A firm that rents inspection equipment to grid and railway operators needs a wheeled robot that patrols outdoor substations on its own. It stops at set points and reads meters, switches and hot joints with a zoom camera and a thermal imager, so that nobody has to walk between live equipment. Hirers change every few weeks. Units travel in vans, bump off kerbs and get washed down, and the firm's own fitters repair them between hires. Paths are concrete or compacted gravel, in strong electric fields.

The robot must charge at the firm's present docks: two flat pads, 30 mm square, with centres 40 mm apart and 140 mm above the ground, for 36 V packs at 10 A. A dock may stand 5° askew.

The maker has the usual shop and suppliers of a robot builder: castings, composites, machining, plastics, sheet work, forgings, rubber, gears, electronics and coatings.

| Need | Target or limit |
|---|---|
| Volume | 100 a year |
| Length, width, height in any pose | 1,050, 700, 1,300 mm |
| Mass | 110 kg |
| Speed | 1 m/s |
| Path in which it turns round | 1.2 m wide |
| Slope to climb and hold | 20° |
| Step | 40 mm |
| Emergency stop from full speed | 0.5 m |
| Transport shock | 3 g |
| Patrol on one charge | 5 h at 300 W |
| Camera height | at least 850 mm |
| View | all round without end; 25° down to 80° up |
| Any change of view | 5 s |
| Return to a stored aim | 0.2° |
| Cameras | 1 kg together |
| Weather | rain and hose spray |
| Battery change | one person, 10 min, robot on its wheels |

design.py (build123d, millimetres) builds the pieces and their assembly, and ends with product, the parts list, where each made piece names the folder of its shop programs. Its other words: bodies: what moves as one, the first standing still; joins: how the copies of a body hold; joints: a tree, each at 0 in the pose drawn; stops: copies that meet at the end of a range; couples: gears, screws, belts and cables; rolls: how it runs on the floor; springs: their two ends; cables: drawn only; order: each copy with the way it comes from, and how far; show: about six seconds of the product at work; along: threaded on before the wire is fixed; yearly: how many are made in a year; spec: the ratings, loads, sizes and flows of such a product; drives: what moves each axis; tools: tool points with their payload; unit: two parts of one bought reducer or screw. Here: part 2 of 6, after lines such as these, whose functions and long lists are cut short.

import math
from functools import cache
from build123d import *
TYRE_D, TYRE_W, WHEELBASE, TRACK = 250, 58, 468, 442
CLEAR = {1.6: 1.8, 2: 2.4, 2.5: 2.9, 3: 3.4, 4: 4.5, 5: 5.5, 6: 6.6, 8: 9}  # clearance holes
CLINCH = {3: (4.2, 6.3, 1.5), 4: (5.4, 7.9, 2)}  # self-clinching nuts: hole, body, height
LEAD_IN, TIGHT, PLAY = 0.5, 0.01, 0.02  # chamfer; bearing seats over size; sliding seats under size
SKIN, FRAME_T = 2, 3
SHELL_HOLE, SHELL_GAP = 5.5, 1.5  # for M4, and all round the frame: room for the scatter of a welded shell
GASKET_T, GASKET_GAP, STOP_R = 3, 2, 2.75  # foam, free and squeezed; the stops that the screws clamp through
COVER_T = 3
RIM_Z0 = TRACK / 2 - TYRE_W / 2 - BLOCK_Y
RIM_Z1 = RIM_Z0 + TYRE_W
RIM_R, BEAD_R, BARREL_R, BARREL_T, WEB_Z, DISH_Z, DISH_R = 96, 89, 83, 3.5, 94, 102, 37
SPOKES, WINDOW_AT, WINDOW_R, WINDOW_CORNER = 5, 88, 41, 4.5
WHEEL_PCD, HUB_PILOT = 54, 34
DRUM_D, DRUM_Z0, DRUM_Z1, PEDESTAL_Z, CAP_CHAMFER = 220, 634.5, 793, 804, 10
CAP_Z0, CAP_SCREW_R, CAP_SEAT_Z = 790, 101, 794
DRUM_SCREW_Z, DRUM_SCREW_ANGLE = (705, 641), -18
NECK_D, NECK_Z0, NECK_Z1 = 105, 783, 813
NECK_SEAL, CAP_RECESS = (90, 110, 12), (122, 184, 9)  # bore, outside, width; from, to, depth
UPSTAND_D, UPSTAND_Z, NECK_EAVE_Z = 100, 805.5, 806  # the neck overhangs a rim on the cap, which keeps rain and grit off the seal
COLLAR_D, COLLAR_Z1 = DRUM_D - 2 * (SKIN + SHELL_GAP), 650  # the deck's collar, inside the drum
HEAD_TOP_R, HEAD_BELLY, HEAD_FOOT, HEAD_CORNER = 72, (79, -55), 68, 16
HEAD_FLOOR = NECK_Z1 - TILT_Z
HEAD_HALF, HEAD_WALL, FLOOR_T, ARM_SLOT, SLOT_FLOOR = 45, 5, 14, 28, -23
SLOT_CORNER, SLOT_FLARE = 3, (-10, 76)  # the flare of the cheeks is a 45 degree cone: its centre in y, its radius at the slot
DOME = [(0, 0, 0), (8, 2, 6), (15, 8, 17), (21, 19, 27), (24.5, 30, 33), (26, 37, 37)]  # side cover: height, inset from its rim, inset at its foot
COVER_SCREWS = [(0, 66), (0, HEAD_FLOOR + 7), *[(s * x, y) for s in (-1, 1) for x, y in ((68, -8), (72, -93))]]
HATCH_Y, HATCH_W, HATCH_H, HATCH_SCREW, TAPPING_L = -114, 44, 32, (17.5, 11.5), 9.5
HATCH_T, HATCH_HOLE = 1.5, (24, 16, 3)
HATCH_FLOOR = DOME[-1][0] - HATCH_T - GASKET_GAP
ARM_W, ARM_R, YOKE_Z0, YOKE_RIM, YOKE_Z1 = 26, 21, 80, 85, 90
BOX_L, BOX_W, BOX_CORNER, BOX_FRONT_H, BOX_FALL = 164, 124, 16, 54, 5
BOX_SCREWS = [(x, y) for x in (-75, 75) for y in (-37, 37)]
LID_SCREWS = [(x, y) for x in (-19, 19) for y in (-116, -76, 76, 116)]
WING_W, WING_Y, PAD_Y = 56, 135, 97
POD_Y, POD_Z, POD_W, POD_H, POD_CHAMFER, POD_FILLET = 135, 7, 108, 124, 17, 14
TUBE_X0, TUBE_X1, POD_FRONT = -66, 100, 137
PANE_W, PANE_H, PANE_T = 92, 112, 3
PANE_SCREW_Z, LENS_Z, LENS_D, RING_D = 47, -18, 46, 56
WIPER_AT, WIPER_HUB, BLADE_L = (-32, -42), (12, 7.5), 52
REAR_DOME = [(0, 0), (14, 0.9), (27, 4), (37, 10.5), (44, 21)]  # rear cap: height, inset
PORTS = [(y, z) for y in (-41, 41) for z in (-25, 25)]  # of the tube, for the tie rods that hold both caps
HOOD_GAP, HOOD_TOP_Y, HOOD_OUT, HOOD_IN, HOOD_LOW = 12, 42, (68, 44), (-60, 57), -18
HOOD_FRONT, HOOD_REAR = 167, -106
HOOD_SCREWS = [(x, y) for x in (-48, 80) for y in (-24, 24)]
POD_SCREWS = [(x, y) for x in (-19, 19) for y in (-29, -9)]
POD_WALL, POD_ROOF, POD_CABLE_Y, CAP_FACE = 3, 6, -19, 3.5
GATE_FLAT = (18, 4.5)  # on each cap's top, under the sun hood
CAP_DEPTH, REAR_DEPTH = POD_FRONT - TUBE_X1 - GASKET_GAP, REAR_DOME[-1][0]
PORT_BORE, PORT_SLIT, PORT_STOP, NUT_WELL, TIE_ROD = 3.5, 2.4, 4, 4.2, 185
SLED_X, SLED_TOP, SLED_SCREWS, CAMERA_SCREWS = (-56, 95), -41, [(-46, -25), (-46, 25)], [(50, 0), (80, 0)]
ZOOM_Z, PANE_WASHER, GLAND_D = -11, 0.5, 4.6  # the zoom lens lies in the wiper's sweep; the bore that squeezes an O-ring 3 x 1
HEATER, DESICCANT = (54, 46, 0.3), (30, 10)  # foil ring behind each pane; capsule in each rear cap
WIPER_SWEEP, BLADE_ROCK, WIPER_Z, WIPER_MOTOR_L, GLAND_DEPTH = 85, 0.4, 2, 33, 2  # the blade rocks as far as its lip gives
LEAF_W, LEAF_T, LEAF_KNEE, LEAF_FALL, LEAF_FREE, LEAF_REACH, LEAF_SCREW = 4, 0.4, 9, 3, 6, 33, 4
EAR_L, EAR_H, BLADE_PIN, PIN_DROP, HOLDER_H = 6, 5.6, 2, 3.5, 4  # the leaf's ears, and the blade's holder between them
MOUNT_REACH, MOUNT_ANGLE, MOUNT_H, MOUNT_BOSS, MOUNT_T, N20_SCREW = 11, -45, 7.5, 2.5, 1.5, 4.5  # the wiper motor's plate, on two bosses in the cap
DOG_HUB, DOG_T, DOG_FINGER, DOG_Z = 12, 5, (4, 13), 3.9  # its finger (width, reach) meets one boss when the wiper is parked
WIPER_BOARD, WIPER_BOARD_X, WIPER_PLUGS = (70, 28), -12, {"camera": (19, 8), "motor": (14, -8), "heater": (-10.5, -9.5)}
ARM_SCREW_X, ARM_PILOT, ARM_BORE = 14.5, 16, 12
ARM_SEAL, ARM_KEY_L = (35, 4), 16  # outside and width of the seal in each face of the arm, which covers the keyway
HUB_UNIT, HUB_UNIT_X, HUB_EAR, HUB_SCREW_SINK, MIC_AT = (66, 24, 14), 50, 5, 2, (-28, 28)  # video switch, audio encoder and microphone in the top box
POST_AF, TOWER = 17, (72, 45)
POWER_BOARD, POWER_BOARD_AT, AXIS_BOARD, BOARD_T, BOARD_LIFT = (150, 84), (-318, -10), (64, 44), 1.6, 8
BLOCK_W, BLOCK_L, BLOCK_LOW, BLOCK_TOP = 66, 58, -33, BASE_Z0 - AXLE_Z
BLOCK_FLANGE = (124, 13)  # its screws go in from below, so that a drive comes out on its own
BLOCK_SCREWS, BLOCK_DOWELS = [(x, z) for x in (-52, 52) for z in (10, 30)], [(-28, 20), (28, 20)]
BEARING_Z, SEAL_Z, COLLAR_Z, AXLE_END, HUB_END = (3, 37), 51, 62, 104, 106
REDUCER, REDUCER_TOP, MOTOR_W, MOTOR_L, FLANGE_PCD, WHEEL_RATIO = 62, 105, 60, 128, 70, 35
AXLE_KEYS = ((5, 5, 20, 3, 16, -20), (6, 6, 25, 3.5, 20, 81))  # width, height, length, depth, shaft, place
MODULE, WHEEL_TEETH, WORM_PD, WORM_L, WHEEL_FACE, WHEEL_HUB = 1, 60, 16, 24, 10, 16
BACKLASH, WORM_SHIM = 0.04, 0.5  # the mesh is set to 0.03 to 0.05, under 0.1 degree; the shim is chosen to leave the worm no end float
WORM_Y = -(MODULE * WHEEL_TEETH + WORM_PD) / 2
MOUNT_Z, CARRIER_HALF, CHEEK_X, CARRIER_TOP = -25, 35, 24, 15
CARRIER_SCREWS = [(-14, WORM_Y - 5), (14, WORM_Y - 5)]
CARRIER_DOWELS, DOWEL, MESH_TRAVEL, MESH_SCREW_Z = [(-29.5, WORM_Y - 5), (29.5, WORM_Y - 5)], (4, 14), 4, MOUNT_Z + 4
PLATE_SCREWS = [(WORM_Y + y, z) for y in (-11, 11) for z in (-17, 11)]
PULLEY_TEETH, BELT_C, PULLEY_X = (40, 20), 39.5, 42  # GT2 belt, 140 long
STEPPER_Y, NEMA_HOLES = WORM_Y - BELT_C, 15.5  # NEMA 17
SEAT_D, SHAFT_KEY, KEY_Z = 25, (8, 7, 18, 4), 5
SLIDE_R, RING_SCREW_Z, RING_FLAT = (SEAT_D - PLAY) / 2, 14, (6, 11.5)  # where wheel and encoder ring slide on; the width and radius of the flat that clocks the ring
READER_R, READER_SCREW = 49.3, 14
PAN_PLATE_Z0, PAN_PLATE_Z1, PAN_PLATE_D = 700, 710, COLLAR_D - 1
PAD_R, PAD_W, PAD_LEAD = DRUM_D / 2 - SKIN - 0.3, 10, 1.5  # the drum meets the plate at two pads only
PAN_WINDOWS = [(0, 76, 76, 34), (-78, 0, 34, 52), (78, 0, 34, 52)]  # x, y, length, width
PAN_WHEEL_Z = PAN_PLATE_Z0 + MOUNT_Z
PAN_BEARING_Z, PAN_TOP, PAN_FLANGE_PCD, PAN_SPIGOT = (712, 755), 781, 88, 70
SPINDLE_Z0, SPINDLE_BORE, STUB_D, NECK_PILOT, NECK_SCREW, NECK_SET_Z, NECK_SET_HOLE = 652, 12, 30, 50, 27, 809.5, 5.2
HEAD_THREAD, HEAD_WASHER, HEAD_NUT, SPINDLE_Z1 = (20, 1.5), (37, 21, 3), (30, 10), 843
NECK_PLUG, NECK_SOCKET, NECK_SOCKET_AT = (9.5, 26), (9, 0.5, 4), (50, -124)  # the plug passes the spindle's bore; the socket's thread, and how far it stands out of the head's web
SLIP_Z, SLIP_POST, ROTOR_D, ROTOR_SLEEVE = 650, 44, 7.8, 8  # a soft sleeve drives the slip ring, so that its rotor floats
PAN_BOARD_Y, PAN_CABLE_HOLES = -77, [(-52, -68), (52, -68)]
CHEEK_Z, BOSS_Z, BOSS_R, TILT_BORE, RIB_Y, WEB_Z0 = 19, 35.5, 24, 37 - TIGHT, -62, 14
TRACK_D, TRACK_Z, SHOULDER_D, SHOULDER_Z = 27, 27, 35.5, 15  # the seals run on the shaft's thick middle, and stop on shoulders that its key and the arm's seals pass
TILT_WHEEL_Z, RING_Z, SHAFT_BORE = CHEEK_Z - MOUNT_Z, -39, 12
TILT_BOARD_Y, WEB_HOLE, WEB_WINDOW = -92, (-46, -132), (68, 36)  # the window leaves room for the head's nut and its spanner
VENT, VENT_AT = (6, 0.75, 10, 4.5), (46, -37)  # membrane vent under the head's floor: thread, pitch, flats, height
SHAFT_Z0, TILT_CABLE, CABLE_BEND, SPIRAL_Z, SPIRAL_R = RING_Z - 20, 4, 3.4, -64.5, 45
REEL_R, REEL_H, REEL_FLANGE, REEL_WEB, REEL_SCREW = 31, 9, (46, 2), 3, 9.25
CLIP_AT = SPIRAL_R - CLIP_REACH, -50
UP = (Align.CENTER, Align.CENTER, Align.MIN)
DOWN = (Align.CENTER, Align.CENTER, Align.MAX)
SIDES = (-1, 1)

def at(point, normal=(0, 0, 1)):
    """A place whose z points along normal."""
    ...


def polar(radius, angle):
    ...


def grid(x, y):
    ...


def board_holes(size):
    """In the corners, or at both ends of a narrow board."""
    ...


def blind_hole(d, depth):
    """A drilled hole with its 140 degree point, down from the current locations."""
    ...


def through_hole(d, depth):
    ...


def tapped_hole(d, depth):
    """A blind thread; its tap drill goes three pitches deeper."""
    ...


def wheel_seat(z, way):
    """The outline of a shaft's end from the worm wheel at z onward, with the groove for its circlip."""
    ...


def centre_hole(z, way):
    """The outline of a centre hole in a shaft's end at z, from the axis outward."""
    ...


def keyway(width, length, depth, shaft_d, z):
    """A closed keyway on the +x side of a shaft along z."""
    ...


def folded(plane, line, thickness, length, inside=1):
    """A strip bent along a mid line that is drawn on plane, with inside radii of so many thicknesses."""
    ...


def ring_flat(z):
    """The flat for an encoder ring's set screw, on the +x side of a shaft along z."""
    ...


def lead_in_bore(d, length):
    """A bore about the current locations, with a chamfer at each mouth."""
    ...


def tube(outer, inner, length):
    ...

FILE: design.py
@cache
def make_bearing_block():
    with BuildPart() as block:
        with BuildSketch() as face:
            with Locations((0, BLOCK_LOW)):
                Rectangle(BLOCK_W, BLOCK_TOP - BLOCK_LOW, align=(Align.CENTER, Align.MIN))
            with Locations((0, BLOCK_TOP)):
                Rectangle(*BLOCK_FLANGE, align=(Align.CENTER, Align.MAX))
            fillet([v for v in face.vertices() if abs(v.X) < BLOCK_W / 2 + 1 and v.Y < BLOCK_TOP - 1], 11)
        extrude(amount=BLOCK_L)
        with BuildSketch(Plane.XZ):  # two 6004 bearings, and the seal 25 x 40 x 7
            Polygon((0, 0), (21 + LEAD_IN, 0), (21, LEAD_IN), (21, SEAL_Z - 2), (18, SEAL_Z - 2), (18, SEAL_Z), (20, SEAL_Z), (20, BLOCK_L - LEAD_IN), (20 + LEAD_IN, BLOCK_L), (0, BLOCK_L), align=None)
        revolve(axis=Axis.Z, mode=Mode.SUBTRACT)
        with Locations((0, 0, BLOCK_L)), PolarLocations(FLANGE_PCD / 2, 4, 45):
            CounterBoreHole(CLEAR[5] / 2, 5, 10, BLOCK_L)
        with Locations(*[at((x, BLOCK_TOP, z), (0, 1, 0)) for x, z in BLOCK_SCREWS]):
            through_hole(CLEAR[6], BLOCK_FLANGE[1])
        with Locations(*[at((x, BLOCK_TOP, z), (0, 1, 0)) for x, z in BLOCK_DOWELS]):
            through_hole(5 - TIGHT, 8)
            blind_hole(4.8, 9)
    return block.part


@cache
def make_axle_sleeve():
    return tube(41.8, 36, BEARING_Z[1] - BEARING_Z[0] - 12)


@cache
def make_axle():
    tail, seat, stub, hub = -36, 10 + TIGHT / 2, 8 - PLAY / 2, 10 - PLAY / 2
    groove, collar = BEARING_Z[0], BEARING_Z[1] + 12
    with BuildPart() as axle:
        with BuildSketch(Plane.XZ):
            Polygon(*centre_hole(tail, 1), (stub - 1, tail), (stub, tail + 1), (stub, -0.5), (seat - LEAD_IN, -0.5), (seat, 0), (seat, groove - 1.3), (9.5, groove - 1.3), (9.5, groove), (seat, groove),
                    (seat, collar), (12, collar), (12.5, collar + 1), (12.5, COLLAR_Z), (hub, COLLAR_Z), (hub, AXLE_END - 1), (hub - 1, AXLE_END), (0, AXLE_END), align=None)
        revolve(axis=Axis.Z)
        for width, _, length, depth, shaft_d, z in AXLE_KEYS:  # DIN 6885
            add(keyway(width, length, depth, shaft_d, z), mode=Mode.SUBTRACT)
        with Locations((0, 0, AXLE_END)):
            tapped_hole(8, 18)
    return axle.part


@cache
def make_hub():
    pilot, flange = HUB_PILOT / 2 - 0.025, WEB_Z - 10
    width, height, _, depth, shaft_d, _ = AXLE_KEYS[1]
    with BuildPart() as hub:
        with BuildSketch(Plane.XZ):
            Polygon((10, COLLAR_Z + LEAD_IN), (10 + LEAD_IN, COLLAR_Z), (18, COLLAR_Z), (18, flange - 3), (21, flange), (35, flange), (35, WEB_Z), (pilot, WEB_Z), (pilot, HUB_END - 1), (pilot - 1, HUB_END), (10, HUB_END), align=None)
        revolve(axis=Axis.Z)
        Box(shaft_d / 2 - depth + height + 0.3, width, 2 * HUB_END, align=(Align.MIN, Align.CENTER, Align.CENTER), mode=Mode.SUBTRACT)
        with Locations((0, 0, WEB_Z)), PolarLocations(WHEEL_PCD / 2, SPOKES, 36):
            through_hole(6, 10)
    return hub.part


@cache
def make_hub_cap():
    with BuildPart() as cap:
        Cylinder(16, 4, align=UP)
        chamfer(cap.edges().sort_by(Axis.Z)[-1], 1.5)
        Cylinder(CLEAR[8] / 2, 4, align=UP, mode=Mode.SUBTRACT)
    return cap.part


@cache
def make_rim():
    lip, bore = 4, HUB_PILOT / 2
    with BuildPart() as rim:
        with BuildSketch(Plane.XZ) as section:
            Polygon((bore, WEB_Z + LEAD_IN), (bore + LEAD_IN, WEB_Z), (BARREL_R - 3, WEB_Z), (BEAD_R - BARREL_T, WEB_Z - 5), (BEAD_R - BARREL_T, RIM_Z0), (BEAD_R + 2, RIM_Z0), (BEAD_R + 2, RIM_Z0 + lip - 2), (BEAD_R, RIM_Z0 + lip),
                    (BEAD_R, RIM_Z1 - lip), (RIM_R, RIM_Z1 - lip), (RIM_R, RIM_Z1 - 1.5), (RIM_R - 1.5, RIM_Z1), (BEAD_R - 1, RIM_Z1), (BARREL_R, RIM_Z1 - 5), (DISH_R + 9, RIM_Z1 - 1), (DISH_R + 3, RIM_Z1 - 1), (DISH_R - 1, DISH_Z), (bore, DISH_Z), align=None)
            fillet(section.vertices().sort_by_distance((BARREL_R, RIM_Z1 - 5, 0))[0], 9)
        revolve(axis=Axis.Z)
        with BuildSketch(Plane.XY.offset(RIM_Z0)) as windows:
            with PolarLocations(WINDOW_AT, SPOKES, 36):
                Circle(WINDOW_R)
            Circle(BARREL_R - 3.5, mode=Mode.INTERSECT)
            fillet(windows.vertices(), WINDOW_CORNER)
        extrude(amount=TYRE_W, mode=Mode.SUBTRACT)
        with Locations((0, 0, DISH_Z)), PolarLocations(WHEEL_PCD / 2, SPOKES, 36):
            through_hole(CLEAR[6], DISH_Z - WEB_Z)
    return rim.part


# ---------------------------------------------------------------- worm drive of pan and tilt
@cache
def make_worm():
    """Along z, single start, right hand; at z = 0 a gap faces +x."""
    lead, flank, tip, root = math.pi * MODULE, math.tan(math.radians(20)), WORM_PD / 2 + MODULE, WORM_PD / 2 - 1.25 * MODULE
    first, last, seat, end = -CHEEK_X, CARRIER_HALF - 7 - WORM_SHIM, 4 + TIGHT / 4, PULLEY_X + 16
    gap = [(r, side * (lead / 4 + (r - WORM_PD / 2) * flank)) for r, side in ((root, -1), (tip + 0.2, -1), (tip + 0.2, 1), (root, 1))]
    turn = Solid.sweep(Face(Wire.make_polygon([(r, 0, z) for r, z in gap])), Edge.make_helix(lead, lead, WORM_PD / 2), is_frenet=True)
    with BuildPart() as worm:
        with BuildSketch(Plane.XZ):
            Polygon((0, first - 7), (seat - LEAD_IN, first - 7), (seat, first - 7 + LEAD_IN), (seat, first), (5.5, first), (5.5, -WORM_L / 2), (tip, -WORM_L / 2), (tip, WORM_L / 2), (5.5, WORM_L / 2), (5.5, last),
                    (seat, last), (seat, CARRIER_HALF), (4 - PLAY / 2, CARRIER_HALF + 1), (4 - PLAY / 2, end - LEAD_IN), (3.5, end), *centre_hole(end, -1)[::-1], align=None)
        revolve(axis=Axis.Z)
        for k in range(-5, 5):
            add(turn.moved(Pos(0, 0, k * lead)), mode=Mode.SUBTRACT)
    return worm.part


def tooth_gap(z):
    """The gap between two teeth of the wheel, about -y, at z from its middle: what the worm's section there sweeps as it rolls on the pitch circle."""
    pitch, flank, twist = MODULE * WHEEL_TEETH / 2, math.tan(math.radians(20)), MODULE / 2
    deepest = math.sqrt((WORM_PD / 2 + 1.25 * MODULE) ** 2 - z**2) - WORM_PD / 2

    def contact(side, depth):
        reach = WORM_PD / 2 + depth
        r = math.hypot(reach, z)
        along = side * (math.pi * MODULE / 4 + BACKLASH / 2 - (r - WORM_PD / 2) * flank) + twist * math.atan2(z, reach)
        ahead = depth / (side * flank * reach / r + twist * z / r**2)
        return Vector(ahead, depth - pitch, z).rotate(Axis.Z, math.degrees((along - ahead) / pitch))

    left, right = ([contact(side, depth) for depth in (-1.6 * MODULE, deepest / 2 - 0.7 * MODULE, deepest)] for side in SIDES)
    floor = Vector((left[-1].X + right[-1].X) / 2, deepest - pitch + 0.05, z)
    return Wire([Edge.make_three_point_arc(*left), Edge.make_three_point_arc(left[-1], floor, right[-1]), Edge.make_three_point_arc(*right[::-1]), Edge.make_line(right[0], left[0])])


@cache
def make_worm_wheel():
    """Throated: its teeth wrap the worm and touch it along a line, at about 150 MPa under 6 N m. It runs in grease."""
    half, throat, rim = WHEEL_FACE / 2, WORM_PD / 2 - MODULE, MODULE * (WHEEL_TEETH / 2 + 1.5)
    width, height, _, depth = SHAFT_KEY
    with BuildPart() as wheel:
        with BuildSketch(Plane.XZ):  # the short boss bears on a bearing's inner ring only
            Polygon((0, -half - 2), (14, -half - 2), (14, -half), (rim, -half), (rim, half), (20, half), (20, WHEEL_HUB), (0, WHEEL_HUB), align=None)
            with Locations((-WORM_Y, 0)):
                Circle(throat, mode=Mode.SUBTRACT)
        revolve(axis=Axis.Z)
        with PolarLocations(0, WHEEL_TEETH, 180 / WHEEL_TEETH):
            add(Solid.make_loft([tooth_gap(k * (half + 0.2) / 2) for k in range(-2, 3)]), mode=Mode.SUBTRACT)
        with Locations((0, 0, (WHEEL_HUB - half - 2) / 2)):
            lead_in_bore(SEAT_D, WHEEL_HUB + half + 2)
        Box(SEAT_D / 2 - depth + height + 0.3, width, 2 * WHEEL_HUB, align=(Align.MIN, Align.CENTER, Align.CENTER), mode=Mode.SUBTRACT)
    return wheel.part


@cache
def make_worm_carrier():
    half = 15
    with BuildPart() as carrier:
        with Locations((0, WORM_Y, MOUNT_Z)):
            Box(2 * CARRIER_HALF, 2 * half, CARRIER_TOP - MOUNT_Z, align=UP)
        with Locations((0, WORM_Y, MOUNT_Z + 12)):
            Box(2 * CHEEK_X, 2 * half, CARRIER_TOP - MOUNT_Z, align=UP, mode=Mode.SUBTRACT)
        with BuildSketch(Plane.XY.offset(MOUNT_Z)):  # clears the encoder's ring
            with Locations((0, WORM_Y + 5)):
                RectangleRounded(2 * CHEEK_X, 2 * half, 5.5, align=(Align.CENTER, Align.MIN))
        extrude(amount=12, mode=Mode.SUBTRACT)
        with Locations(at((CARRIER_HALF, WORM_Y, 0), (1, 0, 0))):  # two 608 bearings, bored in line
            through_hole(22, CARRIER_HALF + CHEEK_X + 7)
            through_hole(16, 2 * CARRIER_HALF)
        with Locations(*[at((CARRIER_HALF, y, z), (1, 0, 0)) for y, z in PLATE_SCREWS]):
            tapped_hole(3, 7)
        with Locations(*[(x, y, MOUNT_Z + 12) for x, y in CARRIER_SCREWS]):
            through_hole(5, 12)
        with BuildSketch(Plane.XY.offset(MOUNT_Z)):
            for (x, y), spare in zip(CARRIER_DOWELS, (1, 0)):
                with Locations((x, y + (MESH_TRAVEL - spare) / 2)):
                    SlotCenterToCenter(MESH_TRAVEL + spare, DOWEL[0] + 0.05, rotation=90)
        extrude(amount=DOWEL[1] / 2 + 0.5, mode=Mode.SUBTRACT)
        with Locations(at((CARRIER_DOWELS[0][0], WORM_Y - half, MESH_SCREW_Z), (0, -1, 0))):
            through_hole(4, 10)
    return carrier.part


@cache
def make_motor_plate():
    with BuildPart() as plate:
        with BuildSketch(Plane.YZ.offset(CARRIER_HALF)):
            with Locations(((WORM_Y + 15 + STEPPER_Y - 21) / 2, -1)):
                RectangleRounded(BELT_C + 36, 44, 4)
            with Locations((WORM_Y, 0)):
                Circle(8, mode=Mode.SUBTRACT)
            with Locations(*PLATE_SCREWS):
                Circle(CLEAR[3] / 2, mode=Mode.SUBTRACT)
            with Locations((STEPPER_Y, 0)):  # slots tension the belt
                SlotCenterToCenter(1.5, 22.3, mode=Mode.SUBTRACT)
                with Locations(*grid(NEMA_HOLES, NEMA_HOLES)):
                    SlotCenterToCenter(1.5, CLEAR[3], mode=Mode.SUBTRACT)
        extrude(amount=FRAME_T)
    return plate.part


# ---------------------------------------------------------------- pan unit and pedestal, about the pan axis
@cache
def make_pan_plate():
    thick = PAN_PLATE_Z1 - PAN_PLATE_Z0
    with BuildPart() as plate:
        with BuildSketch(Plane.XZ.rotated((0, 0, DRUM_SCREW_ANGLE))) as pads:
            with Locations((0, PAN_PLATE_Z0)):
                Rectangle(2 * PAD_R, thick, align=(Align.CENTER, Align.MIN))
            chamfer(pads.vertices().group_by(Axis.Y)[-1], PAD_LEAD)
        extrude(amount=PAD_W / 2, both=True)
        with BuildSketch(Plane.XY.offset(PAN_PLATE_Z0)):
            Circle(PAN_PLATE_D / 2)
        extrude(amount=thick)
        with BuildSketch(Plane.XY.offset(PAN_PLATE_Z0)):
            for x, y, length, width in PAN_WINDOWS:
                with Locations((x, y)):
                    RectangleRounded(length, width, 15)
        extrude(amount=thick, mode=Mode.SUBTRACT)
        with Locations((0, 0, PAN_PLATE_Z1)):
            through_hole(PAN_SPIGOT, thick)
            with Locations(*[(x, -y) for x, y in CARRIER_DOWELS]):
                through_hole(DOWEL[0] - TIGHT, thick)
            with Locations(*PAN_CABLE_HOLES):
                through_hole(16, thick)
            with Locations(*grid(*TOWER)):
                through_hole(CLEAR[8], thick)
            with Locations(*[(x, -y) for x, y in CARRIER_SCREWS]):
                through_hole(CLEAR[5] + 0.5, thick)  # room to set the mesh
            with PolarLocations(PAN_FLANGE_PCD / 2, 4, 45):
                through_hole(5, thick)
            with PolarLocations(CAP_SCREW_R, 4, 45):
                through_hole(4, thick)
            with PolarLocations(SLIP_POST, 2, DRUM_SCREW_ANGLE):
                through_hole(4, thick)
            with Locations(*[(side * READER_SCREW, -READER_R) for side in SIDES], *[(x, PAN_BOARD_Y + y) for x, y in board_holes(AXIS_BOARD)]):
                through_hole(3, thick)
        with Locations(*radial(PAD_R, DRUM_SCREW_Z[0])):
            tapped_hole(4, 10)
    return plate.part


def radial(radius, z):
    """Two opposite places on the pedestal, each facing outward."""
    return [Rot(0, 0, DRUM_SCREW_ANGLE + turn) * at((radius, 0, z), (1, 0, 0)) for turn in (0, 180)]


@cache
def make_pan_housing():
    foot, flange, spigot, clip = PAN_PLATE_Z1 - 6, PAN_PLATE_Z1 + 8, PAN_SPIGOT / 2 - 0.025, PAN_BEARING_Z[1] + 12
    with BuildPart() as housing:
        with BuildSketch(Plane.XZ):  # two 6908 bearings, a DIN 472 circlip and the seal 45 x 62 x 8
            Polygon((28, foot), (spigot - LEAD_IN, foot), (spigot, foot + LEAD_IN), (spigot, PAN_PLATE_Z1), (51, PAN_PLATE_Z1), (51, flange), (37, flange), (37, PAN_TOP), (31 + LEAD_IN, PAN_TOP), (31, PAN_TOP - 1),
                    (31, clip + 2.15), (32.5, clip + 2.15), (32.5, clip), (31, clip), (31, PAN_BEARING_Z[0]), (28, PAN_BEARING_Z[0]), align=None)
        revolve(axis=Axis.Z)
        with Locations((0, 0, flange)), PolarLocations(PAN_FLANGE_PCD / 2, 4, 45):
            through_hole(CLEAR[5], 8)
        with Locations(*[(x, -y, flange) for x, y in CARRIER_SCREWS]):
            through_hole(CLEAR[5] + 0.5, 8)
    return housing.part


@cache
def make_pan_sleeve():
    return tube(61.8, 56, PAN_BEARING_Z[1] - PAN_BEARING_Z[0] - 12)


@cache
def make_pan_spindle():
    r, seat, stub, groove, collar = SLIDE_R, 20 + TIGHT / 2, STUB_D / 2 - PLAY / 2, PAN_BEARING_Z[0], PAN_BEARING_Z[1] + 12
    (width, _, length, depth), bore, (thread_d, pitch) = SHAFT_KEY, SPINDLE_BORE / 2, HEAD_THREAD
    with BuildPart() as spindle:
        with BuildSketch(Plane.XZ):
            Polygon((bore, SPINDLE_Z0), (r - LEAD_IN, SPINDLE_Z0), (r, SPINDLE_Z0 + LEAD_IN), *wheel_seat(PAN_WHEEL_Z, -1)[::-1], (r, PAN_PLATE_Z0), (seat - 1, PAN_PLATE_Z0), (seat, PAN_PLATE_Z0 + 1),
                    (seat, groove - 1.85), (18.75, groove - 1.85), (18.75, groove), (seat, groove), (seat, collar), (21.5, collar), (22.5, collar + 2), (22.5, NECK_Z0), (stub, NECK_Z0), (stub, NECK_Z1 - 1), (stub - 1, NECK_Z1),
                    (thread_d / 2, NECK_Z1), (thread_d / 2, SPINDLE_Z1 - pitch), (thread_d / 2 - pitch, SPINDLE_Z1), (bore, SPINDLE_Z1), align=None)
        revolve(axis=Axis.Z)
        add(keyway(width, length, depth, SEAT_D, PAN_WHEEL_Z - KEY_Z), mode=Mode.SUBTRACT)
        add(keyway(width, length, depth, STUB_D, NECK_Z0 + 12), mode=Mode.SUBTRACT)
        ring_flat(PAN_PLATE_Z0 - RING_SCREW_Z)
    return spindle.part


@cache
def make_neck():
    """The seal's track is hard anodised and left unpainted."""
    width, height, _, depth = SHAFT_KEY
    r, track, bore, pilot = NECK_D / 2, NECK_SEAL[0] / 2, STUB_D / 2, NECK_PILOT / 2 - 0.05
    with BuildPart() as neck:
        with BuildSketch(Plane.XZ):
            Polygon((bore, NECK_Z0 + LEAD_IN), (bore + LEAD_IN, NECK_Z0), (track - 1, NECK_Z0), (track, NECK_Z0 + 4), (track, NECK_EAVE_Z), (r, NECK_EAVE_Z), (r, NECK_Z1),
                    (pilot, NECK_Z1), (pilot, NECK_Z1 + 2), (pilot - LEAD_IN, NECK_Z1 + 2.5), (bore, NECK_Z1 + 2.5), align=None)
        revolve(axis=Axis.Z)
        with Locations((0, 0, NECK_Z0)):
            Box(bore - depth + height + 0.3, width, 40, align=(Align.MIN, Align.CENTER, Align.MIN), mode=Mode.SUBTRACT)
        with Locations(*[at((x, y, NECK_Z0), (0, 0, -1)) for x, y in grid(NECK_SCREW, NECK_SCREW)]):
            CounterBoreHole(CLEAR[5] / 2, 5, 20, NECK_Z1 - NECK_Z0)
        with Locations(at((-r, 0, NECK_SET_Z), (-1, 0, 0))):  # its set screw takes up the fit's play before the nut is drawn
            through_hole(NECK_SET_HOLE, r - bore - 14)
            through_hole(5, r)
    return neck.part


@cache
def make_slip_ring_bracket():
    with BuildPart() as bracket:
        with BuildSketch(Plane.XY.offset(SLIP_Z - SKIN)):
            SlotCenterToCenter(2 * SLIP_POST, 16)
            Circle(25)
            Circle(8, mode=Mode.SUBTRACT)
            with PolarLocations(17.5, 3):
                Circle(CLINCH[3][0] / 2, mode=Mode.SUBTRACT)
            with PolarLocations(SLIP_POST, 2):
                Circle(CLEAR[4] / 2, mode=Mode.SUBTRACT)
        extrude(amount=SKIN)
    return bracket.part


@cache
def make_drum():
    with BuildPart() as drum:
        with Locations((0, 0, DRUM_Z0)):
            add(tube(DRUM_D, DRUM_D - 2 * SKIN, DRUM_Z1 - DRUM_Z0))
        with Locations(*[place for z in DRUM_SCREW_Z for place in radial(DRUM_D / 2, z)]):
            through_hole(SHELL_HOLE, 2 * SKIN)
    return drum.part


@cache
def make_pedestal_cap():
    r, spigot, bore = DRUM_D / 2, DRUM_D / 2 - SKIN - 0.1, NECK_SEAL[0] / 2 + 1
    seat, shoulder, (inner, outer, depth) = NECK_SEAL[1] / 2, CAP_Z0 + NECK_SEAL[2], CAP_RECESS
    with BuildPart() as cap:
        with BuildSketch(Plane.XZ):  # the neck's seal is pressed in from below
            Polygon((bore, shoulder), (seat, shoulder), (seat, CAP_Z0 + LEAD_IN), (seat + LEAD_IN, CAP_Z0), (spigot - LEAD_IN, CAP_Z0), (spigot, CAP_Z0 + LEAD_IN), (spigot, DRUM_Z1), (r, DRUM_Z1),
                    (r, PEDESTAL_Z - CAP_CHAMFER), (r - CAP_CHAMFER, PEDESTAL_Z), (UPSTAND_D / 2, PEDESTAL_Z), (UPSTAND_D / 2, UPSTAND_Z), (bore, UPSTAND_Z), align=None)
        revolve(axis=Axis.Z)
        add(tube(outer, inner, depth).moved(Pos(0, 0, CAP_Z0)), mode=Mode.SUBTRACT)
        with Locations((0, 0, PEDESTAL_Z)), PolarLocations(CAP_SCREW_R, 4, 45):
            CounterBoreHole(CLEAR[4] / 2, 4, PEDESTAL_Z - CAP_SEAT_Z, PEDESTAL_Z - CAP_Z0)
    return cap.part


@cache
def make_pedestal_gasket():
    return tube(DRUM_D + 2, COLLAR_D, 2 * GASKET_T)


# ---------------------------------------------------------------- circuit boards
def bare_board(size):
    with BuildPart() as board:
        with BuildSketch():
            RectangleRounded(*size, 2)
            with Locations(*board_holes(size)):
                Circle(1.6, mode=Mode.SUBTRACT)
        extrude(amount=BOARD_T)
    return board.part


@cache
def make_power_board():
    return bare_board(POWER_BOARD)


@cache
def make_axis_board():
    return bare_board(AXIS_BOARD)


@cache
def make_wiper_board():
    return bare_board(WIPER_BOARD)


# ---------------------------------------------------------------- head
def head_outline(inset=0, foot=0):
    """The side view of the head housing, drawn in by inset, and by foot from below."""
    (belly, belly_y), top, floor = HEAD_BELLY, HEAD_TOP_R - inset, HEAD_FLOOR + foot
    shoulder, heel = polar(top, 12), HEAD_FOOT - inset + foot / 8
    with BuildSketch(mode=Mode.PRIVATE) as outline:
        with BuildLine():
            ThreePointArc(shoulder, (0, top), (-shoulder[0], shoulder[1]))
            for side in SIDES:
                flank = TangentArc((side * shoulder[0], shoulder[1]), (side * (belly - inset), belly_y), tangent=(side * shoulder[1], -shoulder[0]))
                TangentArc(flank @ 1, (side * heel, floor), tangent=flank % 1)
            Line((-heel, floor), (heel, floor))
        make_face()
        fillet(outline.vertices().group_by(Axis.Y)[0], HEAD_CORNER)
    return outline.sketch.face()


def gasket_stops(places, radius=STOP_R, hole=CLEAR[3]):
    """Bosses for M3 screws under a cover that stands on z = 0: they pass the gasket and set its squeeze."""
    for x, y in places:
        add(Solid.make_cone(radius - 0.05, radius, GASKET_GAP, Plane((x, y, -GASKET_GAP))))
        add(Solid.make_cylinder(hole / 2, GASKET_GAP + COVER_T, Plane((x, y, -GASKET_GAP))), mode=Mode.SUBTRACT)


def screw_wells(places, height, radius=3.1):
    """Drafted wells over the stops of a moulding that stands on z = 0."""
    for x, y in places:
        add(Solid.make_cone(radius, radius + height / 70, height, Plane((x, y, COVER_T))), mode=Mode.SUBTRACT)


def pilot_hole(depth, mode=Mode.SUBTRACT):
    """Blind and drafted, for a 2.2 mm tapping screw."""
    Cone(0.78, 0.88, depth, align=DOWN, mode=mode)


def dome(wall=0):
    """The side cover's body, or with a wall the room in it."""
    sections = []
    for height, inset, foot in DOME:
        share = height / DOME[-1][0]
        extra = wall * (1.2 - 0.8 * share)
        sections.append((Pos(0, 0, height - wall * share) * head_outline(inset + extra, foot + extra)).outer_wire())
    return Solid.make_loft(sections)


def side_cover_room():
    """The hollow, round the screws' columns and the hatch's seat."""
    with BuildPart(mode=Mode.PRIVATE) as room:
        add(dome(COVER_T))
        with Locations(*COVER_SCREWS):
            Cone(4.9, 5.7, DOME[-1][0], align=UP, mode=Mode.SUBTRACT)
        with BuildSketch(Plane.XY.offset(HATCH_FLOOR - COVER_T)):
            with Locations((0, HATCH_Y)):
                RectangleRounded(HATCH_W + 6, HATCH_H + 4, 5)
        extrude(amount=DOME[-1][0] - HATCH_FLOOR + COVER_T, taper=-2, mode=Mode.SUBTRACT)
        with Locations((0, HATCH_Y, DOME[-1][0])), Locations(*grid(*HATCH_SCREW)):
            Cone(2.4, 2.7, TAPPING_L + 2.5, align=DOWN, mode=Mode.SUBTRACT)
    return room.part


@cache
def make_side_cover():
    with BuildPart() as cover:
        add(dome())
        add(side_cover_room(), mode=Mode.SUBTRACT)
        gasket_stops(COVER_SCREWS)
        screw_wells(COVER_SCREWS, DOME[-1][0])
        with BuildSketch(Plane.XY.offset(HATCH_FLOOR)):
            with Locations((0, HATCH_Y)):
                RectangleRounded(HATCH_W + 0.6, HATCH_H + 0.6, 3.3)
        extrude(amount=GASKET_GAP + 2, taper=-2, mode=Mode.SUBTRACT)
        with Locations((0, HATCH_Y, HATCH_FLOOR + GASKET_GAP)), Locations(*grid(*HATCH_SCREW)):
            Cone(2.3, 2.2, GASKET_GAP, align=DOWN)
            pilot_hole(TAPPING_L - 0.3)
        with BuildSketch(Plane.XY.offset(HATCH_FLOOR)):
            with Locations((0, HATCH_Y)):
                RectangleRounded(*HATCH_HOLE)
        extrude(amount=-COVER_T, taper=3, mode=Mode.SUBTRACT)
    return cover.part


def pod_outline(width, height, corner, radius):
    """A rectangle with chamfered and then rounded corners."""
    with BuildSketch(mode=Mode.PRIVATE) as outline:
        Rectangle(width, height)
        chamfer(outline.vertices(), corner)
        fillet(outline.vertices(), radius)
    return outline.sketch.face()


def pod_section(inset=0):
    return pod_outline(POD_W - 2 * inset, POD_H - 2 * inset, POD_CHAMFER - 0.6 * inset, max(POD_FILLET - inset, 3))


def hood(side):
    """The sun hood of the left (1) or right (-1) pod, about the pod's axis."""
    top = POD_H / 2 + HOOD_GAP + SKIN / 2
    line = [(HOOD_IN[0], HOOD_IN[1]), (-HOOD_TOP_Y, top), (HOOD_TOP_Y, top), HOOD_OUT, (HOOD_OUT[0], HOOD_LOW)]
    with BuildPart() as part:
        with BuildSketch(Plane.YZ.offset(HOOD_REAR)):
            with BuildLine():
                FilletPolyline(*line, radius=5)
            trace(line_width=SKIN)
        extrude(amount=HOOD_FRONT - HOOD_REAR, dir=(1, 0, 0))
        with BuildSketch(Plane.XZ):  # the side's ends are raked
            Polygon((HOOD_FRONT, HOOD_OUT[1] - 4), (HOOD_FRONT - 11, HOOD_LOW), (HOOD_FRONT, HOOD_LOW), align=None)
            Polygon((HOOD_REAR, HOOD_OUT[1] - 4), (HOOD_REAR, HOOD_LOW), (HOOD_REAR + 13, HOOD_LOW), align=None)
        extrude(amount=POD_W, both=True, mode=Mode.SUBTRACT)
        with BuildSketch():  # notch for the yoke's wing
            with Locations((0, WING_Y - POD_Y + 1)):
                RectangleRounded(WING_W + 2, POD_W, 7, align=(Align.CENTER, Align.MAX))
            with Locations(*HOOD_SCREWS):
                Circle(CLEAR[4] / 2)
        extrude(amount=POD_H, mode=Mode.SUBTRACT)
    return part.part if side > 0 else mirror(part.part, Plane.XZ)


@cache
def make_left_hood():
    return hood(1)


@cache
def make_right_hood():
    return hood(-1)


@cache
def make_hatch():
    with BuildPart() as hatch:
        with BuildSketch():
            RectangleRounded(HATCH_W, HATCH_H, 3)
            with Locations(*grid(*HATCH_SCREW)):
                Circle(CLEAR[2] / 2, mode=Mode.SUBTRACT)
        extrude(amount=HATCH_T)
    return hatch.part


@cache
def make_hatch_gasket():
    with BuildPart() as gasket:
        with BuildSketch():
            RectangleRounded(HATCH_W, HATCH_H, 3)
            RectangleRounded(*HATCH_HOLE, mode=Mode.SUBTRACT)
            with Locations(*grid(*HATCH_SCREW)):
                Circle(2.3, mode=Mode.SUBTRACT)
        extrude(amount=GASKET_T)
    return gasket.part

def head_pocket():
    """The room in the head housing, round the bosses of the cover screws."""
    with BuildSketch(mode=Mode.PRIVATE) as pocket:
        add(head_outline(HEAD_WALL, FLOOR_T))
        with Locations(*COVER_SCREWS):
            Circle(6.5, mode=Mode.SUBTRACT)
        fillet([v for v in pocket.vertices() if min(math.dist((v.X, v.Y), p) for p in COVER_SCREWS) < 7], 8.5)
    return pocket.sketch.face()


def slot_flare():
    """The bevel on both cheeks of the arm's slot: widest at the crown, it runs out above the axis."""
    (centre, radius), half = SLOT_FLARE, ARM_SLOT / 2
    section = Face(Wire.make_polygon([(r, centre, z) for r, z in ((radius, -half), (radius + 9, -half - 9), (radius + 9, half + 9), (radius, half))]))
    axis = Axis((0, centre, 0), (0, 0, 1))
    return Solid.revolve(section.rotate(axis, 15), 150, axis)


@cache
def make_head_housing():
    with BuildPart() as housing:
        with BuildSketch():
            add(head_outline())
        extrude(amount=HEAD_HALF, both=True)
        with BuildSketch(Plane.XY.offset(CHEEK_Z)):  # left: the worm drive
            add(head_pocket())
        extrude(amount=HEAD_HALF, mode=Mode.SUBTRACT)
        with BuildSketch(Plane.XY.offset(RING_Z)):  # right: the encoder
            add(head_pocket())
        extrude(amount=-HEAD_HALF, mode=Mode.SUBTRACT)
        for top, floor in ((READER_R - 7, -CHEEK_Z), (RIB_Y, WEB_Z0)):  # down to the cheek, and to the web for the board
            with BuildSketch(Plane.XY.offset(floor)) as step:
                add(head_pocket())
                with Locations((0, top)):
                    Rectangle(200, 300, align=(Align.CENTER, Align.MAX), mode=Mode.INTERSECT)
                fillet(step.vertices().group_by(Axis.Y)[-1], 8.5)
            extrude(amount=RING_Z - floor, mode=Mode.SUBTRACT)
        Cylinder(BOSS_R, 2 * BOSS_Z)
        with BuildSketch(Plane.YZ):
            with Locations((SLOT_FLOOR, 0)):
                RectangleRounded(200, ARM_SLOT, SLOT_CORNER, align=(Align.MIN, Align.CENTER))
        extrude(amount=100, both=True, mode=Mode.SUBTRACT)
        add(slot_flare(), mode=Mode.SUBTRACT)
        with BuildSketch(Plane.XZ):  # from each side a seal 27 x 37 x 7 against its shoulder, then a bearing up to its flange
            seat = [(SHOULDER_D / 2, SHOULDER_Z), (TILT_BORE / 2, SHOULDER_Z), (TILT_BORE / 2, BOSS_Z - LEAD_IN), (TILT_BORE / 2 + LEAD_IN, BOSS_Z), (0, BOSS_Z)]
            Polygon(*[(r, -z) for r, z in seat[::-1]], *seat, align=None)
        revolve(axis=Axis.Z, mode=Mode.SUBTRACT)
        with Locations(*[(x, y, CHEEK_Z) for x, y in CARRIER_DOWELS]):
            through_hole(DOWEL[0] - TIGHT, DOWEL[1] / 2)
            blind_hole(DOWEL[0] - 0.2, DOWEL[1] / 2 + 1)
        with Locations(*[side * Pos(x, y, HEAD_HALF) for side in (Pos(), Rot(0, 180, 0)) for x, y in COVER_SCREWS]):
            tapped_hole(3, 9)
        with Locations(*[at((side * READER_SCREW, READER_R, RING_Z), (0, 0, -1)) for side in SIDES]):
            tapped_hole(3, 8)
        with Locations(*[(x, y, CHEEK_Z) for x, y in CARRIER_SCREWS]):
            through_hole(CLEAR[5] + 0.5, 2 * CHEEK_Z)  # room to set the mesh
        with Locations((0, TILT_BOARD_Y, CHEEK_Z)), Locations(*board_holes(AXIS_BOARD)):
            through_hole(3, CHEEK_Z - WEB_Z0)
        with Locations((*WEB_HOLE, CHEEK_Z)):
            through_hole(12, CHEEK_Z - WEB_Z0)
        with Locations((*NECK_SOCKET_AT, CHEEK_Z)):
            through_hole(NECK_SOCKET[0] + 0.1, CHEEK_Z - WEB_Z0)
        with BuildSketch(Plane.XY.offset(WEB_Z0)):
            with Locations((0, HEAD_FLOOR + FLOOR_T)):
                RectangleRounded(*WEB_WINDOW, 8.5, align=(Align.CENTER, Align.MIN))
        extrude(amount=CHEEK_Z - WEB_Z0, mode=Mode.SUBTRACT)
        with Locations(at((*CLIP_AT, -CHEEK_Z), (0, 0, -1))):
            tapped_hole(4, 8)
        with Locations(VENT_PLACE):
            through_hole(VENT[0], FLOOR_T + 1)
        with Locations(Plane.XZ.offset(-HEAD_FLOOR).location):
            through_hole(NECK_PILOT, 3)
            through_hole(HEAD_THREAD[0] + 1, FLOOR_T)
            with Locations(*grid(NECK_SCREW, NECK_SCREW)):
                through_hole(5, FLOOR_T)
    return housing.part


@cache
def make_cover_gasket():
    with BuildPart() as gasket:
        with BuildSketch():
            add(head_outline())
            add(head_pocket(), mode=Mode.SUBTRACT)
            with Locations(*COVER_SCREWS):
                Circle(STOP_R, mode=Mode.SUBTRACT)
        extrude(amount=GASKET_T)
    return gasket.part


@cache
def make_tilt_shaft():
    """Keyways, cable hole, grooves and flats lie between the arm's seals or on the thinner ends, so that no seal's lip crosses them."""
    first, last, seat, track, bearing_end = SHAFT_Z0, TILT_WHEEL_Z + WHEEL_HUB + 4, (SEAT_D + TIGHT / 2) / 2, (TRACK_D - PLAY) / 2, BOSS_Z + 1.5
    width, _, length, depth = SHAFT_KEY
    with BuildPart() as shaft:
        with BuildSketch(Plane.XZ):
            Polygon((0, first), (SLIDE_R - LEAD_IN, first), (SLIDE_R, first + LEAD_IN), *wheel_seat(WHEEL_HUB - bearing_end, -1)[:0:-1], (seat, -bearing_end), (seat, -TRACK_Z - 2.5), (track, -TRACK_Z),
                    (track, TRACK_Z), (seat, TRACK_Z + 2.5), (seat, bearing_end), (SLIDE_R, bearing_end + 1), *wheel_seat(TILT_WHEEL_Z, 1), (SLIDE_R, last - 1), (SLIDE_R - 1, last), *centre_hole(last, -1)[::-1], align=None)
        revolve(axis=Axis.Z)
        with Locations(at((0, 0, first), (0, 0, -1))):
            blind_hole(SHAFT_BORE, 8 - first)
            Cone(SHAFT_BORE / 2, SHAFT_BORE / 2 + LEAD_IN, LEAD_IN, align=DOWN, mode=Mode.SUBTRACT)
            with Locations((0, -REEL_SCREW), (0, REEL_SCREW)):
                tapped_hole(3, 7)
        add(keyway(width, length, depth, SEAT_D, TILT_WHEEL_Z + KEY_Z).rotate(Axis.Z, 90), mode=Mode.SUBTRACT)
        add(keyway(width, ARM_KEY_L, depth, TRACK_D, 0).rotate(Axis.Z, -90), mode=Mode.SUBTRACT)
        with Locations(at((0, TRACK_D / 2, 0), (0, 1, 0))):  # the cable's way into the arm
            through_hole(ARM_BORE, TRACK_D / 2)
        with Locations((TRACK_D / 2 + 4, 0, 0)):  # flat for the arm's set screw, which takes up the key's play
            Box(10, SEAT_D, 12, mode=Mode.SUBTRACT)
        ring_flat(RING_Z - RING_SCREW_Z)
    return shaft.part


def reel_way():
    """On the reel: where the cable's bend begins on +x, the radius of that bend, and the angle at which it meets the drum."""
    bend = CABLE_BEND * TILT_CABLE
    angle = math.asin(bend / (REEL_R + TILT_CABLE / 2 - bend))
    return bend / math.tan(angle), bend, math.degrees(angle)


@cache
def make_cable_reel():
    """Its z points away from the shaft's end. The cable is pressed into its groove, which holds it clear of the shaft's mouth."""
    (start, bend, angle), (flange_r, flange_t) = reel_way(), REEL_FLANGE
    with BuildPart() as reel:
        Cylinder(REEL_R, REEL_H, align=UP)
        with BuildSketch(Plane.XY.offset(flange_t)):
            with BuildLine():
                Line((0, 0), (start, 0))
                CenterArc((start, bend), bend, -90, 90 + angle)
            trace(line_width=TILT_CABLE)
        extrude(amount=REEL_H, mode=Mode.SUBTRACT)
        Cylinder(flange_r, flange_t, align=UP)
        with BuildSketch():
            Circle(SHAFT_BORE / 2)
            with Locations((start / 2, 0)):
                SlotCenterToCenter(start, TILT_CABLE)
            with Locations((0, -REEL_SCREW), (0, REEL_SCREW)):
                Circle(CLEAR[3] / 2)
        extrude(amount=REEL_H, mode=Mode.SUBTRACT)
        with BuildSketch(Plane.XY.offset(REEL_WEB)):
            SlotCenterToCenter(2 * REEL_SCREW, 7, rotation=90)
        extrude(amount=REEL_H, mode=Mode.SUBTRACT)
    return reel.part


@cache
def make_tilt_arm():
    width, height, _, depth = SHAFT_KEY
    with BuildPart() as arm:
        with BuildSketch(Plane.XZ):
            Circle(ARM_R)
            Rectangle(2 * ARM_R, YOKE_Z0, align=(Align.CENTER, Align.MIN))
            Rectangle(width, TRACK_D / 2 - depth + height + 0.3, align=(Align.CENTER, Align.MAX), mode=Mode.SUBTRACT)
        extrude(amount=ARM_W / 2, both=True)
        with Locations(Plane.XZ.location):
            lead_in_bore(TRACK_D, ARM_W - 2 * ARM_SEAL[1])
        with BuildSketch(Plane.XY):
            for side in SIDES:
                r, face, floor = ARM_SEAL[0] / 2, side * ARM_W / 2, side * (ARM_W / 2 - ARM_SEAL[1])
                Polygon(*[(0, floor), (r, floor), (r, face - side * LEAD_IN), (r + LEAD_IN, face), (0, face)][::side], align=None)
        revolve(axis=Axis.Y, mode=Mode.SUBTRACT)
        with Locations((0, 0, YOKE_Z0)):
            Cylinder(ARM_PILOT / 2 - 0.05, 3, align=UP)
            with Locations((0, 0, 3)):
                through_hole(ARM_BORE, YOKE_Z0)
            with Locations((-ARM_SCREW_X, 0), (ARM_SCREW_X, 0)):
                tapped_hole(6, 14)
        with Locations(at((-ARM_R, 0, 0), (-1, 0, 0))):
            through_hole(6, ARM_R)
    return arm.part


def yoke_plan():
    with BuildSketch(mode=Mode.PRIVATE) as plan:
        add(pod_outline(BOX_L, BOX_W, BOX_CORNER, 10))
        RectangleRounded(WING_W, 2 * WING_Y, 6)
        fillet([v for v in plan.vertices() if abs(abs(v.X) - WING_W / 2) < 0.1 and abs(abs(v.Y) - BOX_W / 2) < 0.1], 6.5)
    return plan.sketch.face()


@cache
def make_yoke():
    """The floor of the top box, with a wing to each pod."""
    pod_top = POD_Z + POD_H / 2
    with BuildPart() as yoke:
        with BuildSketch(Plane.XY.offset(YOKE_RIM)):
            add(yoke_plan())
        extrude(amount=YOKE_Z1 - YOKE_RIM)
        with BuildSketch(Plane.XY.offset(YOKE_Z0)) as step:
            RectangleRounded(BOX_L - 40, BOX_W - 24, 14)
            RectangleRounded(WING_W, 2 * WING_Y, 6)
            fillet([v for v in step.vertices() if abs(abs(v.X) - WING_W / 2) < 0.1 and abs(v.Y) < BOX_W / 2], 6.5)
        extrude(amount=YOKE_RIM - YOKE_Z0)
        with BuildSketch(Plane.XY.offset(pod_top)):
            with Locations(*[(0, side * (WING_Y + PAD_Y) / 2) for side in SIDES]):
                RectangleRounded(WING_W, WING_Y - PAD_Y, 6)
        extrude(amount=YOKE_Z0 - pod_top)
        for length, middle, depth in ((80, POD_Y + POD_CABLE_Y - 35, 6), (20, POD_Y + POD_CABLE_Y - 5, YOKE_Z1 - pod_top)):  # cable ways
            with BuildSketch(Plane.XY.offset(YOKE_Z1)):
                with Locations((0, -middle), (0, middle)):
                    SlotOverall(length, 10, rotation=90)
            extrude(amount=-depth, mode=Mode.SUBTRACT)
        with Locations((0, 0, YOKE_Z1)):
            through_hole(ARM_PILOT, YOKE_Z1 - YOKE_Z0)
            with Locations((-ARM_SCREW_X, 0), (ARM_SCREW_X, 0)):
                through_hole(CLEAR[6], YOKE_Z1 - YOKE_Z0)
            with Locations(*BOX_SCREWS):
                through_hole(CLEAR[3], YOKE_Z1 - YOKE_RIM)
            with Locations(*[(x, side * (POD_Y + y)) for side in SIDES for x, y in POD_SCREWS]):
                CounterBoreHole(CLEAR[4] / 2, 4, 6, YOKE_Z1 - pod_top)
            with Locations(MIC_AT):
                CounterBoreHole(2, 5, 4, YOKE_Z1 - YOKE_Z0)
            with Locations(*LID_SCREWS):
                tapped_hole(3, 6)
        with Locations(*[at((x, y, YOKE_Z0), (0, 0, -1)) for x, y in HUB_SCREWS]):
            CounterBoreHole(CLEAR[3] / 2, 3.25, HUB_SCREW_SINK, YOKE_Z1 - YOKE_Z0)
    return yoke.part


def box_body(wall=0):
    """The top cover's body, or with a wall the room in it."""
    mid = BOX_FRONT_H - wall - BOX_L / 2 * math.tan(math.radians(BOX_FALL))
    rows = [(0, 0, 0), (8, 0, 0.5), (mid / 2, 0.4, 4), (mid - 5, 1, 10), (mid, 1, 16)]  # height, share of the fall, inset
    return Solid.make_loft([(Pos(0, 0, z) * Rot(0, -fall * BOX_FALL, 0) * pod_outline(BOX_L - 2 * (inset + wall), BOX_W - 2 * (inset + wall), BOX_CORNER - 0.3 * inset, 10)).outer_wire() for z, fall, inset in rows])


@cache
def make_top_cover():
    with BuildPart() as cover:
        add(box_body())
        add(box_body(COVER_T), mode=Mode.SUBTRACT)
        with BuildSketch():  # lids over the cable ways
            RectangleRounded(WING_W, 2 * WING_Y, 6)
            Rectangle(WING_W, BOX_W - COVER_T, mode=Mode.SUBTRACT)
        extrude(amount=COVER_T)
        gasket_stops(LID_SCREWS)
        with Locations(*BOX_SCREWS):
            Cylinder(5, 10, align=UP)
            Cylinder(STOP_R, GASKET_GAP, align=DOWN)
            with Locations((0, 0, -GASKET_GAP)):
                Cylinder(1.15, 10, align=UP, mode=Mode.SUBTRACT)  # blind, for 2.9 mm tapping screws
    return cover.part


@cache
def make_box_gasket():
    with BuildPart(mode=Mode.PRIVATE) as opening:
        extrude(pod_outline(BOX_L - 12, BOX_W - 12, BOX_CORNER - 3, 6), amount=GASKET_T, dir=(0, 0, 1))
        with Locations(*BOX_SCREWS):
            Cylinder(STOP_R + 3, GASKET_T, align=UP, mode=Mode.SUBTRACT)
    with BuildPart() as gasket:
        extrude(yoke_plan(), amount=GASKET_T, dir=(0, 0, 1))
        add(opening.part, mode=Mode.SUBTRACT)
        with Locations(*BOX_SCREWS, *LID_SCREWS):
            Cylinder(STOP_R, GASKET_T, align=UP, mode=Mode.SUBTRACT)
    return gasket.part


# ---------------------------------------------------------------- pods
def tube_section():
    """The extruded section: a thick roof for the yoke's screws, and four open ports for the tie rods."""
    with BuildSketch(mode=Mode.PRIVATE) as section:
        add(pod_section(POD_WALL))
        with Locations((0, POD_H / 2 - POD_ROOF)):
            Rectangle(POD_W, POD_ROOF, align=(Align.CENTER, Align.MIN), mode=Mode.SUBTRACT)
        with Locations(*PORTS):
            Circle(4.5, mode=Mode.SUBTRACT)
        with Locations(*[(math.copysign(POD_W / 2 - 6, y), z) for y, z in PORTS]):
            Rectangle(12, 4, mode=Mode.SUBTRACT)
        with Locations(*PORTS):
            Circle(PORT_BORE / 2)
        with Locations(*[(math.copysign(abs(y) - 3, y), z) for y, z in PORTS]):
            Rectangle(6, PORT_SLIT)
    return Face(pod_section().outer_wire(), [section.sketch.face().outer_wire()])


def pod_tube(side):
    """The body of the left (1) or right (-1) pod, about its axis."""
    with BuildPart() as tube:
        with BuildSketch(Plane.YZ.offset(TUBE_X0)):
            add(tube_section())
        extrude(amount=TUBE_X1 - TUBE_X0)
        with Locations((0, 0, POD_H / 2)):
            with Locations(*[(x, side * y) for x, y in POD_SCREWS], *HOOD_SCREWS):
                through_hole(4, POD_ROOF)
            with Locations((0, side * POD_CABLE_Y)):
                through_hole(10, POD_ROOF)
        with Locations(*[at((x, y, -POD_H / 2), (0, 0, -1)) for x, y in SLED_SCREWS]):
            through_hole(CLEAR[3], POD_WALL)
    return tube.part


@cache
def make_left_tube():
    return pod_tube(1)


@cache
def make_right_tube():
    return pod_tube(-1)


@cache
def make_pod_gasket():
    with BuildPart() as gasket:
        with BuildSketch():
            add(pod_section())
            add(pod_section(5), mode=Mode.SUBTRACT)
            with Locations(*[(math.copysign(abs(y) + 3, y), z) for y, z in PORTS]):
                SlotCenterToCenter(6, 2 * PORT_STOP + 5)
            with Locations(*PORTS):
                Circle(PORT_STOP, mode=Mode.SUBTRACT)
        extrude(amount=GASKET_T)
    return gasket.part


def pane_outline(play=0):
    return pod_outline(PANE_W + 2 * play, PANE_H + 2 * play, POD_CHAMFER - 4 + 0.6 * play, POD_FILLET + play)


def cap_room(hollow, column):
    """The hollow of a cap, round the columns of its four tie rods and the ribs that join them to the wall."""
    with BuildPart(mode=Mode.PRIVATE) as room:
        add(hollow)
        with Locations(*PORTS):
            Cone(column, column + 0.8, REAR_DEPTH, align=UP, mode=Mode.SUBTRACT)
        with BuildSketch():
            with Locations(*[(math.copysign(abs(y) + 7, y), z) for y, z in PORTS]):
                Rectangle(14, 1.4)
        extrude(amount=REAR_DEPTH, taper=-0.6, mode=Mode.SUBTRACT)
    return room.part


def gate_flat():
    """The flat on which a cap's gate is cut off, clear of its gasket."""
    with Locations((0, POD_H / 2)):
        Box(GATE_FLAT[0], COVER_T / 2, GATE_FLAT[1], align=(Align.CENTER, Align.MAX, Align.MIN))


def front_cap_room():
    depth = CAP_DEPTH - PANE_T - CAP_FACE
    with BuildPart(mode=Mode.PRIVATE) as hollow:
        add(Solid.make_loft([pod_section(COVER_T).outer_wire(), (Pos(0, 0, depth) * pane_outline(1.2)).outer_wire()]))
        fillet(hollow.faces().sort_by(Axis.Z)[-1].edges(), COVER_T / 2)
    with BuildPart(mode=Mode.PRIVATE) as room:
        add(cap_room(hollow.part, 4.5))
        with Locations((0, PANE_SCREW_Z, depth)):
            Cone(2.4, 2.6, TAPPING_L + 2 - PANE_T - CAP_FACE, align=DOWN, mode=Mode.SUBTRACT)
        with Locations((*WIPER_AT, depth)):
            Cylinder(GLAND_D / 2, GLAND_DEPTH, align=UP)
            with Locations(*MOUNT_SCREWS):
                Cone(MOUNT_BOSS - 0.1, MOUNT_BOSS + 0.05, MOUNT_H, align=DOWN, mode=Mode.SUBTRACT)
                with Locations(Pos(0, 0, -MOUNT_H) * FLIP):
                    pilot_hole(MOUNT_H - 1, Mode.ADD)
    return room.part


@cache
def make_front_cap():
    """Its z points forward from the gasket. It comes off with its pane and wiper; no screw lies under the pane."""
    seat = CAP_DEPTH - PANE_T
    with BuildPart() as cap:
        with BuildSketch():
            add(pod_section())
        with BuildSketch(Plane.XY.offset(CAP_DEPTH)):
            add(pane_outline(3.5))
        loft()
        gate_flat()
        add(front_cap_room(), mode=Mode.SUBTRACT)
        with BuildSketch(Plane.XY.offset(seat)):
            add(pane_outline(0.8))
        extrude(amount=PANE_T, mode=Mode.SUBTRACT)
        with BuildSketch(Plane.XY.offset(seat)):  # the view of either camera
            with Locations((0, (LENS_Z + ZOOM_Z) / 2)):
                SlotCenterToCenter(ZOOM_Z - LENS_Z, HEATER[0] + 1, rotation=90)
        extrude(amount=-CAP_FACE, taper=3, mode=Mode.SUBTRACT)
        gasket_stops(PORTS, PORT_STOP, 4)  # M3 inserts
        screw_wells(PORTS, seat - COVER_T)
        with Locations((0, 0, seat)):
            with Locations((0, PANE_SCREW_Z)):
                pilot_hole(TAPPING_L + 0.2 - PANE_T)
            with Locations(WIPER_AT):
                through_hole(3.2, CAP_FACE)  # carries the wiper's shaft
    return cap.part


def rear_body(wall=0):
    """The rear cap's body, or with a wall the room in it."""
    sections = []
    for height, inset in REAR_DOME:
        share = height / REAR_DEPTH
        inset += wall * (1 - 0.5 * share**2)
        scale = 1 - 2 * inset / POD_W
        sections.append((Pos(0, 0, height - wall * share**2) * pod_outline(POD_W - 2 * inset, POD_H - 2 * inset, POD_CHAMFER * scale, POD_FILLET * scale)).outer_wire())
    return Solid.make_loft(sections)


def rear_cap_room():
    return cap_room(rear_body(COVER_T), NUT_WELL + 1.5)


@cache
def make_rear_cap():
    """Its z points rearward from the gasket."""
    with BuildPart() as cap:
        add(rear_body())
        gate_flat()
        add(rear_cap_room(), mode=Mode.SUBTRACT)
        gasket_stops(PORTS, PORT_STOP)
        screw_wells(PORTS, REAR_DEPTH, NUT_WELL)
    return cap.part


def pane(lens_d):
    with BuildPart() as plate:
        with BuildSketch():
            add(pane_outline())
            with Locations((0, PANE_SCREW_Z)):
                Circle(1.5, mode=Mode.SUBTRACT)
            with Locations(WIPER_AT):
                Circle(1.7, mode=Mode.SUBTRACT)
            if lens_d:
                with Locations((0, LENS_Z)):
                    Circle(lens_d / 2, mode=Mode.SUBTRACT)
        extrude(amount=PANE_T)
    return plate.part


@cache
def make_window():
    return pane(0)


@cache
def make_thermal_bezel():
    return pane(RING_D + 0.2)


@cache
def make_lens_ring():
    with BuildPart() as part:
        Cylinder(RING_D / 2, PANE_T, align=UP)
        Cylinder(LENS_D / 2, PANE_T, align=UP, mode=Mode.SUBTRACT)
        with Locations((0, 0, PANE_T)):  # the window lies flush, for the wiper
            through_hole(LENS_D + 4.1, PANE_T - 1)
    return part.part


@cache
def make_wiper_mount():
    with BuildPart() as mount:
        with BuildSketch():
            Circle(N20_SCREW + 3)
            SlotCenterToCenter(2 * MOUNT_REACH, 6, rotation=MOUNT_ANGLE)
            Circle(2.1, mode=Mode.SUBTRACT)
            with Locations((-N20_SCREW, 0), (N20_SCREW, 0)):
                Circle(CLEAR[1.6] / 2, mode=Mode.SUBTRACT)
            with Locations(*MOUNT_SCREWS):
                Circle(CLEAR[2] / 2, mode=Mode.SUBTRACT)
        extrude(amount=MOUNT_T)
    return mount.part


@cache
def make_wiper_dog():
    """Its set screw bears on a flat of the shaft, along -y. The stalled motor presses its finger on the boss with 20 N."""
    width, reach = DOG_FINGER
    with BuildPart() as dog:
        with BuildSketch() as plan:
            Circle(DOG_HUB / 2)
            with Locations(Rot(0, 0, DOG_ANGLE)):
                Rectangle(reach, width, align=(Align.MIN, Align.CENTER))
            fillet([v for v in plan.vertices() if abs(Vector(v).rotate(Axis.Z, -DOG_ANGLE).Y) < width / 2 + 0.01 and v.X > 0], 1)
        extrude(amount=DOG_T)
        with Locations((0, 0, DOG_T)):
            through_hole(3, DOG_T)
        with Locations(at((0, -DOG_HUB / 2, DOG_T / 2), (0, -1, 0))):
            through_hole(2.5, DOG_HUB / 2)
    return dog.part


@cache
def make_wiper_hub():
    """It goes on until the shaft's end meets the leaf, which sets its height."""
    d, height = WIPER_HUB
    with BuildPart() as hub:
        Cylinder(d / 2, height, align=UP)
        chamfer(hub.edges().sort_by(Axis.Z)[-1], LEAD_IN)
        with Locations((0, 0, height)):
            through_hole(3, height)
            with Locations((-LEAF_SCREW, 0), (LEAF_SCREW, 0)):
                through_hole(1.6, height)
        with Locations(at((0, -d / 2, height / 2), (0, -1, 0))):
            through_hole(3, d / 2)
    return hub.part


@cache
def make_wiper_arm():
    mid, tip, ear = LEAF_KNEE_PLACE.position.Z, (LEAF_KNEE_PLACE * Pos(LEAF_REACH + EAR_L / 2, 0)).position, LEAF_W / 2 + 4.5 * LEAF_T
    with BuildPart() as arm:
        add(folded(Plane.XZ.offset(-LEAF_W / 2), [(-WIPER_HUB[0] / 2, mid), (LEAF_KNEE, mid), (tip.X, tip.Z)], LEAF_T, LEAF_W, 4))
        with Locations(LEAF_KNEE_PLACE):
            add(folded(Plane.YZ.offset(LEAF_REACH - EAR_L / 2), [(-ear, -EAR_H), (-ear, 0), (ear, 0), (ear, -EAR_H)], LEAF_T, EAR_L, 4))
        with Locations(BLADE_PLACE * Plane.XZ.location):
            Cylinder(BLADE_PIN / 2 + 0.05, 4 * ear, mode=Mode.SUBTRACT)
        with Locations(*[(side * LEAF_SCREW, 0, mid + LEAF_T / 2) for side in SIDES]):
            through_hole(CLEAR[1.6], LEAF_T)
    return arm.part


@cache
def make_blade_holder():
    """About its pin, on which it rocks so that the whole blade lies on the pane."""
    with BuildPart() as holder:
        with BuildSketch() as plan:
            SlotOverall(BLADE_L, 3)
            Rectangle(EAR_L, LEAF_W + 8 * LEAF_T - 0.3)
            fillet([v for v in plan.vertices() if abs(v.X) < EAR_L and abs(v.Y) < 2], 1.6)
        extrude(amount=HOLDER_H / 2, both=True)
        with Locations(Plane.XZ.location):
            Cylinder((BLADE_PIN - TIGHT) / 2, 3 * LEAF_W, mode=Mode.SUBTRACT)
    return holder.part
